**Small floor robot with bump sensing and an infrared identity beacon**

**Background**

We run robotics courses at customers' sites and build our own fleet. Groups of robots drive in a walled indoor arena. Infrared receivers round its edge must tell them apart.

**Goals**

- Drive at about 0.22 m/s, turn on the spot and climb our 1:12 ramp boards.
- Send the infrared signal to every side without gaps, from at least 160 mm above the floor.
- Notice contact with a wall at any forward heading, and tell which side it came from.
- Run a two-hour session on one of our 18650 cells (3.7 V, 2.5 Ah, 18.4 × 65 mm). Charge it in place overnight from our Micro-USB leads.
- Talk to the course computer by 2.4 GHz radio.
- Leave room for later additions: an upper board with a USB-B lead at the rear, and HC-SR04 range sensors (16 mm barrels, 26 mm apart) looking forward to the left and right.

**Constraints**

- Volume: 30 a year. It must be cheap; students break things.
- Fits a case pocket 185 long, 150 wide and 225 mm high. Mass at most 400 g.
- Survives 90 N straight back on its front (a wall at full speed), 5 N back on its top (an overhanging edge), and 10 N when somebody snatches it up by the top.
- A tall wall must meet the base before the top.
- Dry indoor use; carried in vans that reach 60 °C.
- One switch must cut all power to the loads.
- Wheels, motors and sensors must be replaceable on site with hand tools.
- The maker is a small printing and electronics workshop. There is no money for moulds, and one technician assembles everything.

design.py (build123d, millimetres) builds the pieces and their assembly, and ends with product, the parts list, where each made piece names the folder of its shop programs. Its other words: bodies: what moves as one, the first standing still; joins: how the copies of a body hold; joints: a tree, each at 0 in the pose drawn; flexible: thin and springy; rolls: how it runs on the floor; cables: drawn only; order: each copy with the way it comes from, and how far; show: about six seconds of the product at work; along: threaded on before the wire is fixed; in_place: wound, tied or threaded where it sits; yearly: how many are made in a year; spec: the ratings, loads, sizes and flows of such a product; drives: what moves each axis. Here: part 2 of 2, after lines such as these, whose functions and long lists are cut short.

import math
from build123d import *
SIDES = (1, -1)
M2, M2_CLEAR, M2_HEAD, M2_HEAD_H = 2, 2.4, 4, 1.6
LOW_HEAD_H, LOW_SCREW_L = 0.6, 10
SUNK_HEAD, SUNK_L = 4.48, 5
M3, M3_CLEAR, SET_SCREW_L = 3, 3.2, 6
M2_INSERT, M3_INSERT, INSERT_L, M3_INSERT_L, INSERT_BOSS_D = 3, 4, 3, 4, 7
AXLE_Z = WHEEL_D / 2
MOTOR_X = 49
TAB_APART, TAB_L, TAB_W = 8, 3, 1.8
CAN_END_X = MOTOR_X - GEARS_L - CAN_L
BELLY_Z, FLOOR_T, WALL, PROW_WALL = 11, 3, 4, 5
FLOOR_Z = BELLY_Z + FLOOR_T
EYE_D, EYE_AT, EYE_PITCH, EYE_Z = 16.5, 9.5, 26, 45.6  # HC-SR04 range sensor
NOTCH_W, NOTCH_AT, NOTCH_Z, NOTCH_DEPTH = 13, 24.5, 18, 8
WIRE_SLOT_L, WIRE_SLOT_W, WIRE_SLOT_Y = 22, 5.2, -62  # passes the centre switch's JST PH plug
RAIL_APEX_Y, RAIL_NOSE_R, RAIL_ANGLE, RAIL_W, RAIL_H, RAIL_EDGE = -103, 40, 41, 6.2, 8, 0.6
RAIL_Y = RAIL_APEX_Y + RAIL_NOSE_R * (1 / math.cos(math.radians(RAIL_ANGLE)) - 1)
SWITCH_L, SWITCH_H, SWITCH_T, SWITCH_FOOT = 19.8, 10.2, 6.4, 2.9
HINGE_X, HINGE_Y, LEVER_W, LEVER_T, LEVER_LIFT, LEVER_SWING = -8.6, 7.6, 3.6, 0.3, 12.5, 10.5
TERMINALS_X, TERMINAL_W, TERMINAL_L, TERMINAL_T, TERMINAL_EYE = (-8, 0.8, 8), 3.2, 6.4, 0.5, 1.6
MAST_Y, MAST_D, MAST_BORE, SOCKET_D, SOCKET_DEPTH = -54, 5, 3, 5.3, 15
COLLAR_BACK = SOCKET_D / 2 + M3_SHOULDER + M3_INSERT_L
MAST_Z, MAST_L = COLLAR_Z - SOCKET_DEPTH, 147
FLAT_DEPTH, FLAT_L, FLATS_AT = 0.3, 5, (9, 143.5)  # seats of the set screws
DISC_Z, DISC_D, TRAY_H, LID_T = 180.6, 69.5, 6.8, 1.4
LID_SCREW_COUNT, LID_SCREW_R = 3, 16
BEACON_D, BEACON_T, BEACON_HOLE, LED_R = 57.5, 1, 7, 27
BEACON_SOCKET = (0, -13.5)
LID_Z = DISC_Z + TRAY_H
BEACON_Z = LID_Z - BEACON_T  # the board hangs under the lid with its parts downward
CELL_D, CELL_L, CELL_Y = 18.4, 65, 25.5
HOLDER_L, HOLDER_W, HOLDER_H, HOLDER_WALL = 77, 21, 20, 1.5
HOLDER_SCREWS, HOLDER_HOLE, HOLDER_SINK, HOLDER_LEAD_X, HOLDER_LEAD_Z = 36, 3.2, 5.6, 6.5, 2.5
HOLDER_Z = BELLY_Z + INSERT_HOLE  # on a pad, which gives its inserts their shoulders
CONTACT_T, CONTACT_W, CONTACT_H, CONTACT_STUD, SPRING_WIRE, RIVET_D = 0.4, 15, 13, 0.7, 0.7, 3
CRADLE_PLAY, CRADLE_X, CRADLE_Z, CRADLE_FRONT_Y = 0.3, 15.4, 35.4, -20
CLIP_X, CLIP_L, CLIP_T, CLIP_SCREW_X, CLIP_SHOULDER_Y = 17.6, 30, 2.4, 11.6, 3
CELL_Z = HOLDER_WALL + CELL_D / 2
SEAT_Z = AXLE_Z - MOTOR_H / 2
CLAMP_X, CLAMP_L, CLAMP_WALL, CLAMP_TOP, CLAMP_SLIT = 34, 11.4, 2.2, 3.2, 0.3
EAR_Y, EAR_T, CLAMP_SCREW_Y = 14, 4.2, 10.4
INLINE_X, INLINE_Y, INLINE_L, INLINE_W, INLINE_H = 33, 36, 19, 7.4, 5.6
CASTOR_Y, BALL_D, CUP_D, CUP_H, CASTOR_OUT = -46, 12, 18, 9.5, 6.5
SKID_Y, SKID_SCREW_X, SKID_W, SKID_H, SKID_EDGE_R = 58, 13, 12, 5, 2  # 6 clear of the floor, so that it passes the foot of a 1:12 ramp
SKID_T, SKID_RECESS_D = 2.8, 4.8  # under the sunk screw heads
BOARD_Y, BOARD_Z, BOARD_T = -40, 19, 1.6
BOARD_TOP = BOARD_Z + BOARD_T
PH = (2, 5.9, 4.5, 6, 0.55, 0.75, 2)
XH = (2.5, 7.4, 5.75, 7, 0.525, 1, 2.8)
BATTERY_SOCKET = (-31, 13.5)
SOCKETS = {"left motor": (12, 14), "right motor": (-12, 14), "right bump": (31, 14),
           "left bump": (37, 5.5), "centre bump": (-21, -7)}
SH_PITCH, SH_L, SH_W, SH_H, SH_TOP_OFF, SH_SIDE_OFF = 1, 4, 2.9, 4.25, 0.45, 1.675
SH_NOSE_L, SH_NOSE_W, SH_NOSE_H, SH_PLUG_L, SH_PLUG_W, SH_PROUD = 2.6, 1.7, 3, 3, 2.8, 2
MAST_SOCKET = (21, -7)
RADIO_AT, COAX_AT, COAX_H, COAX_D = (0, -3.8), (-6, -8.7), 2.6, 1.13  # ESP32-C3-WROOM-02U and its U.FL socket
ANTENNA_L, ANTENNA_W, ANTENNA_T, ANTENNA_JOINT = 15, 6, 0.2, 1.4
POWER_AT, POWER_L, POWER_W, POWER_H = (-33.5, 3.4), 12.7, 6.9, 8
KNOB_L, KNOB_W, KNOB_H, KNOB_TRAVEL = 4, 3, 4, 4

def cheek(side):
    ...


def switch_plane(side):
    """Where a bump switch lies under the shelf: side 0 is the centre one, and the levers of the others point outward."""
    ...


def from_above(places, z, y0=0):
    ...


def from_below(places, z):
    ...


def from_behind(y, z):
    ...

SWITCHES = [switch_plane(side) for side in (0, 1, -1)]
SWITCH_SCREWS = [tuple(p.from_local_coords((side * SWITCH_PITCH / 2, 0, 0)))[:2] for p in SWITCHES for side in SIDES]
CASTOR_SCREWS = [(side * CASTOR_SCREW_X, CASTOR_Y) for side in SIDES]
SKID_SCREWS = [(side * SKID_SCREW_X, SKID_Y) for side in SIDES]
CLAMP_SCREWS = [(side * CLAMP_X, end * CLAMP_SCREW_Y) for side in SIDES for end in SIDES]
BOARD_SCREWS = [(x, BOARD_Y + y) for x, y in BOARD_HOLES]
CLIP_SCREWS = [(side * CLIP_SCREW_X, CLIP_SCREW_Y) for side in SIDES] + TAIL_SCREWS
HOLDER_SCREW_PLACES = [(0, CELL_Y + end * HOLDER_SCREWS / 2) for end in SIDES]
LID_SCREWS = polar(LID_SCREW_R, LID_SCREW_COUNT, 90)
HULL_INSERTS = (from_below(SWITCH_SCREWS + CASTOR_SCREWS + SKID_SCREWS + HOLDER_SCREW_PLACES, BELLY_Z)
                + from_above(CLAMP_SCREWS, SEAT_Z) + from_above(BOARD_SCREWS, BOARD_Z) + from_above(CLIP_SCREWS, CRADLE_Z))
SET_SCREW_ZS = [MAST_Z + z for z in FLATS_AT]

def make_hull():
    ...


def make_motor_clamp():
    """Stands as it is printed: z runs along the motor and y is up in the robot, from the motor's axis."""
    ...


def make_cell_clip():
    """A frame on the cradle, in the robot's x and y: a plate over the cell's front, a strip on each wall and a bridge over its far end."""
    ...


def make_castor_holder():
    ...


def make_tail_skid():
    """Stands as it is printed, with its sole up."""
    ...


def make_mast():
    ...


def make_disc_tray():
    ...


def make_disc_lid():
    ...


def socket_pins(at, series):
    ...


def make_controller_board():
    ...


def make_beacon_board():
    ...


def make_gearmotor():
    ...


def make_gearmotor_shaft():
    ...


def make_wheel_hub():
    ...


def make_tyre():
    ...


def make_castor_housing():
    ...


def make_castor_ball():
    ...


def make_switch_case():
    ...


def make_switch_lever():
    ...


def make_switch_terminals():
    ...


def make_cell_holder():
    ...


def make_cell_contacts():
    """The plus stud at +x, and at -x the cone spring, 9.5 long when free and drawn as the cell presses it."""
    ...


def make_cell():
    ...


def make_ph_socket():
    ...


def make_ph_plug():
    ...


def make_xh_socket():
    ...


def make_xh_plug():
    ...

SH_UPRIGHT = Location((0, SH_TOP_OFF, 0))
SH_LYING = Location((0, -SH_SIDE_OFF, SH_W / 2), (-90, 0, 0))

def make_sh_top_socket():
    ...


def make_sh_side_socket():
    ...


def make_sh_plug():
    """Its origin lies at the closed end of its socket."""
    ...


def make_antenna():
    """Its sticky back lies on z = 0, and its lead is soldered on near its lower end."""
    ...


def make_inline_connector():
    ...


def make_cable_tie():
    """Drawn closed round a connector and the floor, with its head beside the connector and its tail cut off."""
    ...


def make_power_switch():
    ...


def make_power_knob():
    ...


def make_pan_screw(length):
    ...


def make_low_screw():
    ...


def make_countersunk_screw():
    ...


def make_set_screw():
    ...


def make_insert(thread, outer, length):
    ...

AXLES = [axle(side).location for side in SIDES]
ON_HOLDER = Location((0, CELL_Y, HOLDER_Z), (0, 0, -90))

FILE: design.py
CELL_BASE_Y = CELL_Y - HOLDER_L / 2 + HOLDER_WALL + CONTACT_T + CONTACT_STUD + CELL_L
INLINES = [(side * INLINE_X, INLINE_Y) for side in SIDES]
SET_SCREW_Y = MAST_Y + MAST_D / 2 - FLAT_DEPTH + SET_SCREW_L
ON_BEACON = Location((0, MAST_Y, LID_Z), (0, 180, 0))
SH_SOCKETS = [from_above([MAST_SOCKET], BOARD_TOP, BOARD_Y)[0], ON_BEACON * Location((*BEACON_SOCKET, BEACON_T))]
SH_PLUGS = [SH_SOCKETS[0] * SH_UPRIGHT, SH_SOCKETS[1] * SH_LYING]
ANTENNA = Plane(cheek(1).from_local_coords((EYE_AT + EYE_PITCH / 2, EYE_Z, -PROW_WALL)), x_dir=-cheek(1).x_dir, z_dir=-cheek(1).z_dir)

if __name__ == "__main__":
    m2_insert, m3_insert = make_insert(M2, M2_INSERT, INSERT_L), make_insert(M3, M3_INSERT, M3_INSERT_L)
    m2x5, m2x6, m2x8 = (make_pan_screw(length) for length in (5, 6, 8))
    motor, shaft, clamp, hub, tyre = make_gearmotor(), make_gearmotor_shaft(), make_motor_clamp(), make_wheel_hub(), make_tyre()
    case, lever, terminals = make_switch_case(), make_switch_lever(), make_switch_terminals()
    socket, plug, inline, tie = make_ph_socket(), make_ph_plug(), make_inline_connector(), make_cable_tie()
    low_screw, countersunk, set_screw, sh_plug = make_low_screw(), make_countersunk_screw(), make_set_screw(), make_sh_plug()
    assembly = Compound(children=[
        Location((0, 0, 0)) * make_hull(),  # Hull-1
        *[place * m2_insert for place in HULL_INSERTS],  # Insert M2
        *[place * m2_insert for place in from_above(LID_SCREWS, BEACON_Z, MAST_Y)],  # Insert M2
        *[from_behind(MAST_Y + COLLAR_BACK, z) * m3_insert for z in SET_SCREW_ZS],  # Insert M3
        *[place * motor for place in AXLES],  # Gearmotor
        *[place * shaft for place in AXLES],  # Gearmotor shaft
        *[place * Location((0, 0, CLAMP_X - MOTOR_X)) * clamp for place in AXLES],  # Motor clamp
        *[place * hub for place in AXLES],  # Wheel hub
        *[place * tyre for place in AXLES],  # Tyre
        *[place * m2x8 for place in from_above(CLAMP_SCREWS, SEAT_Z + CLAMP_SLIT + EAR_T)],  # Screw M2x8
        Location((0, CASTOR_Y, CASTOR_OUT)) * make_castor_holder(),  # Castor holder-1
        Location((0, CASTOR_Y, CASTOR_OUT)) * make_castor_housing(),  # Castor housing-1
        Location((0, CASTOR_Y, CASTOR_OUT)) * make_castor_ball(),  # Castor ball-1
        Location((0, SKID_Y, BELLY_Z), (180, 0, 0)) * make_tail_skid(),  # Tail skid-1
        *[place * m2x8 for place in from_below(CASTOR_SCREWS, CASTOR_OUT)],  # Screw M2x8
        *[place * m2x6 for place in from_below(SKID_SCREWS, BELLY_Z - SKID_T)],  # Screw M2x6
        *[plane.location * case for plane in SWITCHES],  # Bump switch
        *[plane.location * lever for plane in SWITCHES],  # Bump lever
        *[plane.location * terminals for plane in SWITCHES],  # Bump terminals
        *[place * low_screw for place in from_below(SWITCH_SCREWS, BELLY_Z - SWITCH_T)],  # Low head screw
        ON_HOLDER * make_cell_holder(),  # Cell holder-1
        ON_HOLDER * make_cell_contacts(),  # Cell contacts-1
        *[place * countersunk for place in from_above(HOLDER_SCREW_PLACES, HOLDER_Z + HOLDER_WALL - (HOLDER_SINK - SUNK_HEAD) / 2)],  # Countersunk screw
        Location((0, CELL_BASE_Y, HOLDER_Z + CELL_Z), (90, 0, 0)) * make_cell(),  # Cell-1
        Location((0, 0, CRADLE_Z)) * make_cell_clip(),  # Cell clip-1
        *[place * m2x6 for place in from_above(CLIP_SCREWS, CRADLE_Z + CLIP_T)],  # Screw M2x6
        Location((0, BOARD_Y, BOARD_Z)) * make_controller_board(),  # Controller board-1
        *[place * m2x5 for place in from_above(BOARD_SCREWS, BOARD_TOP)],  # Screw M2x5
        *[place * socket for place in from_above(SOCKETS.values(), BOARD_TOP, BOARD_Y)],  # PH socket
        *[place * plug for place in from_above(SOCKETS.values(), BOARD_TOP, BOARD_Y)],  # PH plug
        from_above([BATTERY_SOCKET], BOARD_TOP, BOARD_Y)[0] * make_xh_socket(),  # XH socket-1
        from_above([BATTERY_SOCKET], BOARD_TOP, BOARD_Y)[0] * make_xh_plug(),  # XH plug-1
        SH_SOCKETS[0] * make_sh_top_socket(),  # SH top socket-1
        SH_SOCKETS[1] * make_sh_side_socket(),  # SH side socket-1
        *[place * sh_plug for place in SH_PLUGS],  # SH plug
        ANTENNA.location * make_antenna(),  # Antenna-1
        from_above([POWER_AT], BOARD_TOP, BOARD_Y)[0] * make_power_switch(),  # Power switch-1
        from_above([POWER_AT], BOARD_TOP, BOARD_Y)[0] * make_power_knob(),  # Power knob-1
        *[place * inline for place in from_above(INLINES, FLOOR_Z)],  # Motor connector
        *[place * tie for place in from_above(INLINES, FLOOR_Z)],  # Cable tie
        Location((0, MAST_Y, MAST_Z)) * make_mast(),  # Mast-1
        *[from_behind(SET_SCREW_Y, z) * set_screw for z in SET_SCREW_ZS],  # Set screw
        Location((0, MAST_Y, DISC_Z)) * make_disc_tray(),  # Disc tray-1
        ON_BEACON * make_beacon_board(),  # Beacon board-1
        Location((0, MAST_Y, LID_Z)) * make_disc_lid(),  # Disc lid-1
        *[place * m2x6 for place in from_above(LID_SCREWS, LID_Z + LID_T, MAST_Y)],  # Screw M2x6
    ])


def wire(colour, *way, d=1.2):
    """A wire through points (x, y, z). A point that is paired with a direction keeps it; at the others the wire runs on smoothly."""
    points = [Vector(p[0] if len(p) == 2 else p) for p in way]
    through = []
    for k, p in enumerate(way):
        if len(p) == 2:
            heading = Vector(p[1])
        else:
            before, after = points[k] - points[k - 1], points[k + 1] - points[k]
            heading = before.normalized() * after.length + after.normalized() * before.length
        through.append(["frame", list(points[k]), list(heading.normalized())])
    return {"d": d, "finish": f"{colour} plastic", "through": through}


RISING, FALLING, FORWARD, REARWARD = (0, 0, 1), (0, 0, -1), (0, -1, 0), (0, 1, 0)


def into_plug(at, pin, series=PH):
    """The last two points of a lead, which drops into the first (0) or second (1) way of its plug."""
    x, y = socket_pins(at, series)[pin]
    top = BOARD_TOP + series[3] + series[6]
    return ((x, BOARD_Y + y, top + 1), FALLING), ((x, BOARD_Y + y, top), FALLING)


def bend(start, come, go, radius=4.5):
    """A quarter circle from start, which turns from one direction into the other."""
    start, come, go = Vector(start), Vector(come), Vector(go)
    half = math.sqrt(0.5)
    return (start, come), (start + (come * half + go * (1 - half)) * radius, come + go), (start + (come + go) * radius, go)


def backward(way):
    return [(point, -heading) for point, heading in reversed(way)]


def off_holder(side):
    """From the holder's spring end up the slot behind it."""
    x, y, z = side * HOLDER_LEAD_X, CELL_Y + HOLDER_L / 2, HOLDER_Z + HOLDER_LEAD_Z
    return ((x, y, z), (0, 1, 1)), *(((x, y + 1.5, top), RISING) for top in (z + 4, CRADLE_Z))


def off_motor(side, tab):
    return (side * (CAN_END_X - TAB_L + 1), tab * TAB_APART / 2, AXLE_Z + TAB_W / 2), RISING


def off_inline(side, end, pin, go=RISING, radius=4.5):
    """Out of the outer (1) or inner (-1) end of a motor connector."""
    mouth = (side * (INLINE_X + end * INLINE_L / 2), INLINE_Y + pin * XH[0] / 2, FLOOR_Z + INLINE_H / 2)
    return bend(mouth, (side * end, 0, 0), go, radius)


def off_side_switch(side, terminal):
    """From COM (0) or NO (1) up through the notch and along the inside of the cheek."""
    tab = switch_plane(side).from_local_coords((TERMINALS_X[terminal], 0.6 - SWITCH_FOOT - TERMINAL_L, SWITCH_T / 2))
    along = cheek(side).to_local_coords(tab).X
    return (((tab.X, tab.Y, tab.Z + TERMINAL_W / 2), RISING),
            *((cheek(side).from_local_coords((along, z, -PROW_WALL - 1.4)), RISING) for z in (NOTCH_Z, BOARD_TOP + 4)))


def off_centre_switch(terminal):
    """From COM (0) or NO (1) back under the prow and up through the slot in the floor."""
    x, y, z = switch_plane(0).from_local_coords((TERMINALS_X[terminal], -SWITCH_FOOT - TERMINAL_L, SWITCH_T / 2))
    return ((x, y, z), REARWARD), *bend((x, WIRE_SLOT_Y - 5, z), REARWARD, RISING, 5), ((x, WIRE_SLOT_Y, BOARD_TOP + 4), RISING)


def down_mast(pin):
    """From the plug in the disc in at the mast's slot, and down to where the corbel ends."""
    x, radius = (pin - 0.5) * SH_PITCH, 2.6
    _, y, z = (SH_PLUGS[1] * Location((0, 0, SH_H + SH_PROUD))).position
    return (((x, y, z), REARWARD), *bend((x, MAST_Y - radius, z), REARWARD, FALLING, radius), ((x, MAST_Y, MAST_Z - 6), FALLING))


def into_sh_plug(pin):
    x, y, z = (SH_PLUGS[0] * Location(((pin - 0.5) * SH_PITCH, 0, SH_H + SH_PROUD))).position
    return ((x, y, z + 1), FALLING), ((x, y, z), FALLING)


def into_antenna():
    z = ANTENNA_T + ANTENNA_JOINT / 2
    return [(ANTENNA.from_local_coords((0, y - ANTENNA_L / 2, z)), RISING) for y in (-1, 1)]


# Rails
#   VBUS  5 V, 0.5 A from the Micro-USB socket J8, which looks up into the open tub. With the switch off a TP4056 charges the cell in place at
#         0.5 A, while its thermistor reads 5 to 45 C; that also wakes the DW01A after a cell change. J8 carries the ESP32-C3's USB too.
#   VBAT  3.6 to 4.2 V in use, 1.5 A peak: the cell, guarded by a DW01A, through a 2 A resettable fuse, the 3 A slide switch,
#         which is the stop and cuts every load, and a transistor that blocks a reversed cell.
#   +6V   0.43 A peak: MT3608 step-up from VBAT, with 470 uF, for the DRV8833C (1 A a bridge), which a shunt limits to 0.43 A in all
#   +3V3  0.35 A peak: AP2112K from VBAT behind an ideal diode and 1000 uF, which carry it for 7 to 14 ms if a blow on the tail lifts the cell
#         off its stud; for the ESP32-C3, the accelerometer and the I2C socket J9, which waits for an upper board
# Loads and inputs
#   left motor   0.35 A stalled, bridge A: J2, white and black leads, left in-line connector, red and black motor leads
#   right motor  0.35 A stalled, bridge B: J3, brown and black leads, right in-line connector, red and black motor leads
#   bump switches, COM to ground and NO to an input of the ESP32-C3: centre J4, left J5, right J6, blue pairs. The centre one trips at walls
#         from 6 degrees right to 32 left, the others from 38 to 61 each way. At any other heading the ADXL343 on the controller
#         feels the blow and its direction, and the shunt shows the motors' current rise from 0.07 to 0.2 A.
#   beacon       0.2 A pulsed from VBAT, switched by Q1: J7, red and black pair through the mast. It only sends, to receivers round the arena.
#   antenna      the module's U.FL socket, grey coaxial lead; its plug is not drawn
CABLES = [
    # Cell
    wire("#b3202c", *off_holder(-1), (-12, 64, 43), (-21, 62, 42), (-30, 55, 34), (-33, 44, 28), (-32, 30, 26), (-31, 17, 28), (-32, 5, 31.5), (-33, -10, 34.5), (-32.5, -21, 37.5),
         *into_plug(BATTERY_SOCKET, 0, XH), d=1.4),
    wire("black", *off_holder(1), (1, 65, 43), (-11, 64.5, 46), (-21, 62.5, 44), (-29, 55, 36.5), (-31, 44, 28), (-30, 30, 26), (-29, 17, 28), (-30, 5, 31.5), (-30.5, -10, 34.5), (-30, -21, 37.5),
         *into_plug(BATTERY_SOCKET, 1, XH), d=1.4),
    # Left motor
    wire("#b3202c", off_motor(1, 1), (25, 6, 32), (32, 12, 41), (40, 20, 49), (45, 28, 55), (44, 36, 57), (41, 42, 51), (44, 42, 38), *backward(off_inline(1, 1, 1))),
    wire("black", off_motor(1, -1), (25, -1, 29), (32, 8, 33), (41, 19, 34), (46, 30, 30), *backward(off_inline(1, 1, -1))),
    wire("white", *off_inline(1, -1, 1), (20, 38, 35), (18, 39, 47), (11, 40, 56), (-2, 39, 62), (-15, 36, 66), (-31, 30, 65), (-41, 25, 62),
         (-44, 22, 56), (-41, 23, 51), (-33, 26, 51), (-21, 25, 57), (-2, 20, 63), (11, 14, 64), (17, 6, 61), (17, -6, 54), (14, -15, 48), (11, -23, 40), *into_plug(SOCKETS["left motor"], 0)),
    wire("black", *off_inline(1, -1, -1), (25, 33, 34), (30, 27, 44), (26, 16, 45), (21, 2, 41), (17, -12, 41), (14, -22, 37), *into_plug(SOCKETS["left motor"], 1)),
    # Right motor
    wire("#b3202c", off_motor(-1, 1), (-25, 7, 30), (-31, 11, 34), (-38, 16, 35), (-43, 21, 40), (-46, 27, 48), (-41, 38, 58), (-29, 50, 64), (-16, 57, 67), (-4, 61, 61),
         (0, 61, 50), (-4, 56, 43), (-12, 48, 41), (-18.5, 41, 35), *backward(off_inline(-1, -1, 1))),
    wire("black", off_motor(-1, -1), (-24, -1, 28), (-26, 6, 29), (-25, 15, 25), (-22, 22, 19), *backward(off_inline(-1, -1, -1, FORWARD))),
    wire("#6b4326", *off_inline(-1, 1, 1), (-41, 40, 33), (-25, 43, 44), (-10, 40, 45), (-1, 26, 41), (0, 5, 42), (-2, -12, 49), (-11, -18, 54), (-17, -22, 48),
         (-14, -26, 37), *into_plug(SOCKETS["right motor"], 0)),
    wire("black", *off_inline(-1, 1, -1), (-40, 38, 31), (-25, 41, 41), (-10, 38, 43), (1, 26, 39), (2, 5, 40), (0, -12, 47), (-9, -18, 52), (-15, -22, 46),
         (-12, -26, 37), *into_plug(SOCKETS["right motor"], 1)),
    # Bump switches
    wire("#1f5c9e", *off_centre_switch(0), (-11, -60, 32), (-18.5, -51, 36), *into_plug(SOCKETS["centre bump"], 0)),
    wire("#1f5c9e", *off_centre_switch(1), (-4, -59, 31), (-15, -50, 35), *into_plug(SOCKETS["centre bump"], 1)),
    # The left pair keeps to the floor, away from the antenna
    wire("#1f5c9e", off_side_switch(1, 0)[0], (33, -48, 15.5), (37, -42, 16.5), (43, -35, 16.5), (47, -31.5, 21), (46, -31, 31), (40.5, -32.5, 35.5), *into_plug(SOCKETS["left bump"], 0)),
    wire("#1f5c9e", off_side_switch(1, 1)[0], (39.5, -42.5, 15), (44, -38.5, 17.5), (47, -36, 23), (46.5, -35, 30.5), (42, -34.7, 33.8), *into_plug(SOCKETS["left bump"], 1)),
    wire("#1f5c9e", *off_side_switch(-1, 0), (-35, -46, 33), (-42, -35, 37), (-41, -18, 37), (-40, 0, 35), (-41, 13, 32), (-40, 24, 34), (-32, 29, 40), (-24, 33, 43), (-9, 38, 48),
         (7, 36, 51), (16, 27, 47), (25, 16, 42), (32, 6, 40), (35, -6, 35), (35, -15, 35), (33, -23, 35), *into_plug(SOCKETS["right bump"], 1)),
    wire("#1f5c9e", *off_side_switch(-1, 1), (-41, -40, 31), (-43, -30, 33), (-41, -16, 34), (-40, 0, 32), (-40, 13, 29), (-38, 22, 29), (-31, 24, 32), (-23, 24, 36), (-11, 23, 42),
         (7, 20, 45), (18, 14, 47), (27, 6, 44), (32, -4, 37), (33, -15, 37), (31, -23, 35), *into_plug(SOCKETS["right bump"], 0)),
    # Beacon: the crimped wires are drawn through the mast before they go into their plugs, and stay with the mast
    wire("#b3202c", *down_mast(0), (3, -53, 38), (12, -49, 34), (18, -47, 32), *into_sh_plug(0), d=0.8),
    wire("black", *down_mast(1), (4, -53, 39), (13, -49, 35), (19, -47, 33), *into_sh_plug(1), d=0.8),
    # Antenna
    wire("grey", ((COAX_AT[0], BOARD_Y + COAX_AT[1], BOARD_TOP + COAX_H), (1, -1, 0)), (2, -53, 25), (12, -54, 26), (22, -54, 27), (30, -51.5, 30.5), *into_antenna(), d=COAX_D),
]


def copies(piece, first, last):
    return [f"{piece}-{n}" for n in range(first, last + 1)]


def put(names, way, travel):
    return {"put": names if isinstance(names, list) else [names], "from": way, "travel": travel}


ABOVE, BELOW, BEHIND = [0, 0, 1], [0, 0, -1], [0, 1, 0]
GREY, ORANGE = "#4e5153 plastic", "#dc4410 plastic"
GEARMOTOR = "micro metal gear motor N20, 6 V, 100 rpm"
WHEEL = "wheel 42 x 18 with rubber tyre, for a 3 mm D shaft"
CASTOR = "ball castor 12, press-in 18, steel ball, 8 kg"
BUMP_SWITCH = "subminiature microswitch with 18.5 mm spring leaf lever, 20 x 10, 5 A, solder"
CELL_HOLDER = "battery holder 1 x 18650, 77 x 21 x 20, leads, 3.7 V"
POWER_SWITCH = "slide switch SPDT, 12.7 x 6.9, 4 mm travel, lever 4"
WHEEL_NAMES, BUMP_NAMES = ("left wheel", "right wheel"), ("centre bump", "left bump", "right bump")

product = {
    "name": "Two-wheeled fleet robot with bumper and beacon mast",
    "yearly": 30,
    "pieces": {
        "Hull": {"folder": "hull", "material": "PETG", "finish": GREY},
        "Motor clamp": {"folder": "motor_clamp", "material": "PETG", "finish": "white plastic"},
        "Cell clip": {"folder": "cell_clip", "material": "PETG", "finish": GREY},
        "Castor holder": {"folder": "castor_holder", "material": "PETG", "finish": GREY},
        "Tail skid": {"folder": "tail_skid", "material": "PETG", "finish": GREY},
        "Mast": {"folder": "mast", "material": "stainless steel 304", "finish": "stainless steel"},
        "Disc tray": {"folder": "disc_tray", "material": "PETG", "finish": ORANGE},
        "Disc lid": {"folder": "disc_lid", "material": "PETG", "finish": ORANGE},
        "Controller board": {"folder": "controller_board", "material": "FR4", "finish": "black plastic"},
        "Beacon board": {"folder": "beacon_board", "material": "FR4", "finish": "red plastic"},
        "Gearmotor": {"bought": GEARMOTOR, "material": "steel", "finish": "brass", "grams": 8.5},
        "Gearmotor shaft": {"bought": GEARMOTOR, "material": "steel", "finish": "steel", "grams": 1.5},
        "Wheel hub": {"bought": WHEEL, "material": "ABS", "finish": "white plastic", "grams": 4},
        "Tyre": {"bought": WHEEL, "material": "rubber", "finish": "black rubber", "grams": 10},
        "Castor housing": {"bought": CASTOR, "material": "zinc steel", "finish": "zinc steel", "grams": 15.8},
        "Castor ball": {"bought": CASTOR, "material": "bearing steel", "finish": "chrome", "grams": 7.1},
        "Bump switch": {"bought": BUMP_SWITCH, "material": "pbt", "finish": "black plastic", "grams": 1.3},
        "Bump lever": {"bought": BUMP_SWITCH, "material": "stainless steel 301", "finish": "stainless steel", "grams": 0.15},
        "Bump terminals": {"bought": BUMP_SWITCH, "material": "brass", "finish": "silver-plated", "grams": 0.28},
        "Cell holder": {"bought": CELL_HOLDER, "material": "black plastic", "finish": "black plastic", "grams": 6.8},
        "Cell contacts": {"bought": CELL_HOLDER, "material": "spring steel, nickel plated", "finish": "nickel", "grams": 0.7, "flexible": True},
        "Cell": {"bought": "CELL 18650", "finish": "#8fc63a plastic", "grams": 45},
        "Power switch": {"bought": POWER_SWITCH, "material": "zinc steel", "finish": "zinc steel", "grams": 1.54},
        "Power knob": {"bought": POWER_SWITCH, "material": "pom", "finish": "black plastic", "grams": 0.3},
        "PH socket": {"bought": "JST B2B-PH-K header, 2 ways, 2 A", "material": "PA66", "finish": "white plastic", "grams": 0.1},
        "PH plug": {"bought": "JST PHR-2 plug with crimp contacts, 2 A", "material": "PA66", "finish": "white plastic", "grams": 0.1},
        "XH socket": {"bought": "JST B2B-XH-A header, 2 ways, 3 A", "material": "PA66", "finish": "white plastic", "grams": 0.2},
        "XH plug": {"bought": "JST XHP-2 plug with crimp contacts, 3 A", "material": "PA66", "finish": "white plastic", "grams": 0.2},
        "SH top socket": {"bought": "JST BM02B-SRSS-TB header, 2 ways, 1 A", "material": "PA66", "finish": "white plastic", "grams": 0.06},
        "SH side socket": {"bought": "JST SM02B-SRSS-TB header, 2 ways, 1 A", "material": "PA66", "finish": "white plastic", "grams": 0.06},
        "SH plug": {"bought": "JST SHR-02V-S plug with crimp contacts, 1 A", "material": "PA66", "finish": "white plastic", "grams": 0.03},
        "Antenna": {"bought": "flex antenna 2.4 GHz, 15 x 6, self-adhesive, with 60 mm lead and U.FL plug", "material": "polyimide", "finish": "black plastic", "grams": 0.06},
        "Motor connector": {"bought": "XH wire-to-wire connector pair, 2 ways, 3 A", "material": "PA66", "finish": "white plastic", "grams": 0.6},
        "Cable tie": {"bought": "cable tie 2.5 x 100, nylon, 80 N", "material": "PA66", "finish": "white plastic", "grams": 0.1, "flexible": True},
        "Insert M2": {"bought": "INSERT M2x3"},
        "Insert M3": {"bought": "INSERT M3x4"},
        **{f"Screw M2x{length}": {"bought": f"ISO7045 M2x{length}"} for length in (5, 6, 8)},
        # These heads are the lowest things ahead of the ball, 4 above the floor
        "Low head screw": {"bought": "ultra-low head screw M2x10, head 4 x 0.6, cross recess", "material": "steel", "finish": "blackened steel", "grams": 0.25,
                           "threads": [{"male": True, "d": M2, "pitch": 0.4, "from": [0, 0, 0], "to": [0, 0, -LOW_SCREW_L]}]},
        "Countersunk screw": {"bought": f"ISO10642 M2x{SUNK_L}"},
        "Set screw": {"bought": f"ISO4026 M3x{SET_SCREW_L}"},
    },
    "bodies": {
        "frame": ["Hull-1"],
        **{name: [f"Gearmotor shaft-{n}", f"Wheel hub-{n}", f"Tyre-{n}"] for n, name in enumerate(WHEEL_NAMES, 1)},
        "ball": ["Castor ball-1"],
        **{name: [f"Bump lever-{n}"] for n, name in enumerate(BUMP_NAMES, 1)},
        "power": ["Power knob-1"],
    },
    "joins": [
        # The inserts are melted in with an iron and hold by their knurls
        *[[insert, "Hull-1", "press"] for insert in copies("Insert M2", 1, 24) + ["Insert M3-1"]],
        *[[insert, "Disc tray-1", "press"] for insert in copies("Insert M2", 25, 27)],
        ["Insert M3-2", "Disc lid-1", "press"],
        *[[f"Wheel hub-{n}", f"Gearmotor shaft-{n}", "press"] for n in (1, 2)],
        ["Castor housing-1", "Castor holder-1", "glue"],
        *[[part, "Controller board-1", "solder"] for part in copies("PH socket", 1, 5) + ["XH socket-1", "SH top socket-1", "Power switch-1"]],
        ["SH side socket-1", "Beacon board-1", "solder"],
        ["Antenna-1", "Hull-1", "glue"],
        # The plugs latch by small ribs, drawn as an even grip
        *[[f"PH plug-{n}", f"PH socket-{n}", "press"] for n in range(1, 6)],
        ["XH plug-1", "XH socket-1", "press"],
        ["SH plug-1", "SH top socket-1", "press"],
        ["SH plug-2", "SH side socket-1", "press"],
        *[[f"Cable tie-{n}", held, "tie"] for n in (1, 2) for held in (f"Motor connector-{n}", "Hull-1")],
    ],
    "joints": [
        *[{"name": name, "type": "hinge", "on": "frame", "moves": name, "at": [side * MOTOR_X, 0, AXLE_Z], "axis": [1, 0, 0]}
          for name, side in zip(WHEEL_NAMES, SIDES)],
        # The ball rolls every way; its hinge is the one for straight running
        {"name": "ball", "type": "hinge", "on": "frame", "moves": "ball", "at": [0, CASTOR_Y, BALL_D / 2], "axis": [1, 0, 0]},
        *[{"name": name, "type": "hinge", "on": "frame", "moves": name, "at": list(plane.from_local_coords((HINGE_X, HINGE_Y, SWITCH_T / 2))),
           "axis": list(-plane.z_dir), "range": [0, LEVER_SWING]} for name, plane in zip(BUMP_NAMES, SWITCHES)],
        {"name": "power", "type": "slide", "on": "frame", "moves": "power", "at": [POWER_AT[0], BOARD_Y + POWER_AT[1], BOARD_TOP + POWER_H / 2],
         "axis": [1, 0, 0], "range": [0, KNOB_TRAVEL]},
    ],
    # The gearmotor stalls at 0.12 N m on a full 6 V; bridge and shunt leave it 0.1, or 0.06 if both stall. A tyre slips at about 0.02.
    "drives": [{"joint": name, "by": [f"Gearmotor-{n}", f"Gearmotor shaft-{n}"], "rated": 0.03, "peak": 0.1, "speed": 600}
               for n, name in enumerate(WHEEL_NAMES, 1)],
    "rolls": {"along": [0, -1, 0], "wheels": [["left wheel", "Tyre-1"], ["right wheel", "Tyre-2"], ["ball", "Castor ball-1"]]},
    "cables": CABLES,
    "order": [
        {"put": ["Hull-1"]},
        put(copies("Insert M2", 1, 12), BELOW, 10),
        put(copies("Insert M2", 13, 24), ABOVE, 55),
        put("Insert M3-1", BEHIND, 15),
        {"group": "castor", "steps": [{"put": ["Castor holder-1"]}, put(["Castor housing-1", "Castor ball-1"], BELOW, 15)]},
        put("@castor", BELOW, 15),
        put("Tail skid-1", BELOW, 10),
        put(copies("Screw M2x8", 5, 6) + copies("Screw M2x6", 1, 2), BELOW, 15),
        *[put([f"Bump switch-{n}", f"Bump lever-{n}", f"Bump terminals-{n}"], BELOW, 10) for n in (1, 2, 3)],
        put(copies("Low head screw", 1, 6), BELOW, 15),
        *[{"put": [f"Gearmotor-{n}", f"Gearmotor shaft-{n}"], "path": [[0, 0, 17], [-side * 8, 0, 0], [0, 0, 40]]} for n, side in enumerate(SIDES, 1)],
        put(copies("Motor clamp", 1, 2), ABOVE, 50),
        put(copies("Screw M2x8", 1, 4), ABOVE, 55),
        *[put([f"Wheel hub-{n}", f"Tyre-{n}"], [side, 0, 0], 30) for n, side in enumerate(SIDES, 1)],
        put(["Cell holder-1", "Cell contacts-1"], ABOVE, 60),
        put(copies("Countersunk screw", 1, 2), ABOVE, 60),
        put(copies("Motor connector", 1, 2), ABOVE, 55),
        {"put": copies("Cable tie", 1, 2), "in_place": "tied"},
        {"put": ["Antenna-1"], "path": [list(ANTENNA.z_dir * 5), [0, 0, 25]]},
        {"group": "controller", "steps": [
            {"put": ["Controller board-1"]},
            put(copies("PH socket", 1, 5) + ["XH socket-1", "SH top socket-1"], ABOVE, 10),
            put(["Power switch-1", "Power knob-1"], ABOVE, 10)]},
        {"put": ["@controller"], "path": [[0, 0, 19], [0, 5.5, 0], [0, 0, 6.5], [0, 2, 1.5], [0, 6.5, 0], [0, 0, 35]]},
        put(copies("Screw M2x5", 1, 4), ABOVE, 55),
        put("Cell-1", ABOVE, 55),
        put("Cell clip-1", ABOVE, 35),
        put(copies("Screw M2x6", 3, 6), ABOVE, 40),
        # The beacon is built upside down on its lid, so that its lead is plugged in the open; then the tray slides over the mast.
        {"group": "beacon board", "steps": [{"put": ["Beacon board-1"]}, put("SH side socket-1", BELOW, 10)]},
        {"group": "tray", "steps": [{"put": ["Disc tray-1"]}, put(copies("Insert M2", 25, 27), ABOVE, 10)]},
        {"group": "beacon", "steps": [
            {"put": ["Disc lid-1"]},
            put("Insert M3-2", BEHIND, 35),
            put("@beacon board", BELOW, 10),
            put("Mast-1", BELOW, 20),
            put("Set screw-2", BEHIND, 35),
            {"put": ["SH plug-2"], "path": [[0, SH_NOSE_H + 0.5, 0], [0, 0, -10]]},
            put("@tray", BELOW, MAST_L),
            put(copies("Screw M2x6", 7, 9), ABOVE, 20)]},
        put("@beacon", ABOVE, 25),
        put("Set screw-1", BEHIND, 15),
        put(copies("PH plug", 1, 5) + ["SH plug-1", "XH plug-1"], ABOVE, 45),
    ],
    "show": [
        {"move": {"power": KNOB_TRAVEL}, "seconds": 0.3},
        *[step for bump, ahead in zip(BUMP_NAMES, (200, 240, 290)) for step in (
            {"move": {"roll": ahead}, "seconds": 1},
            {"move": {bump: LEVER_SWING}, "seconds": 0.2},
            {"move": {"roll": ahead - 80, bump: 0}, "seconds": 0.7})],
    ],
    "spec": {
        "grams": 320,
        "volts": 3.7,
        "loads": [{"on": "Hull-1", "newtons": 90, "way": BEHIND, "at": [0, RAIL_Y, BELLY_Z + RAIL_H / 2]},  # a wall met at 0.22 m/s
                  {"on": "Disc tray-1", "newtons": 5, "way": BEHIND, "at": [0, MAST_Y - DISC_D / 2, DISC_Z + 1]},  # an overhanging edge met at 0.22 m/s
                  {"on": "Disc tray-1", "newtons": 10, "way": ABOVE, "at": [0, MAST_Y + LID_SCREW_R, DISC_Z]}],  # snatched up by the disc
    },
}
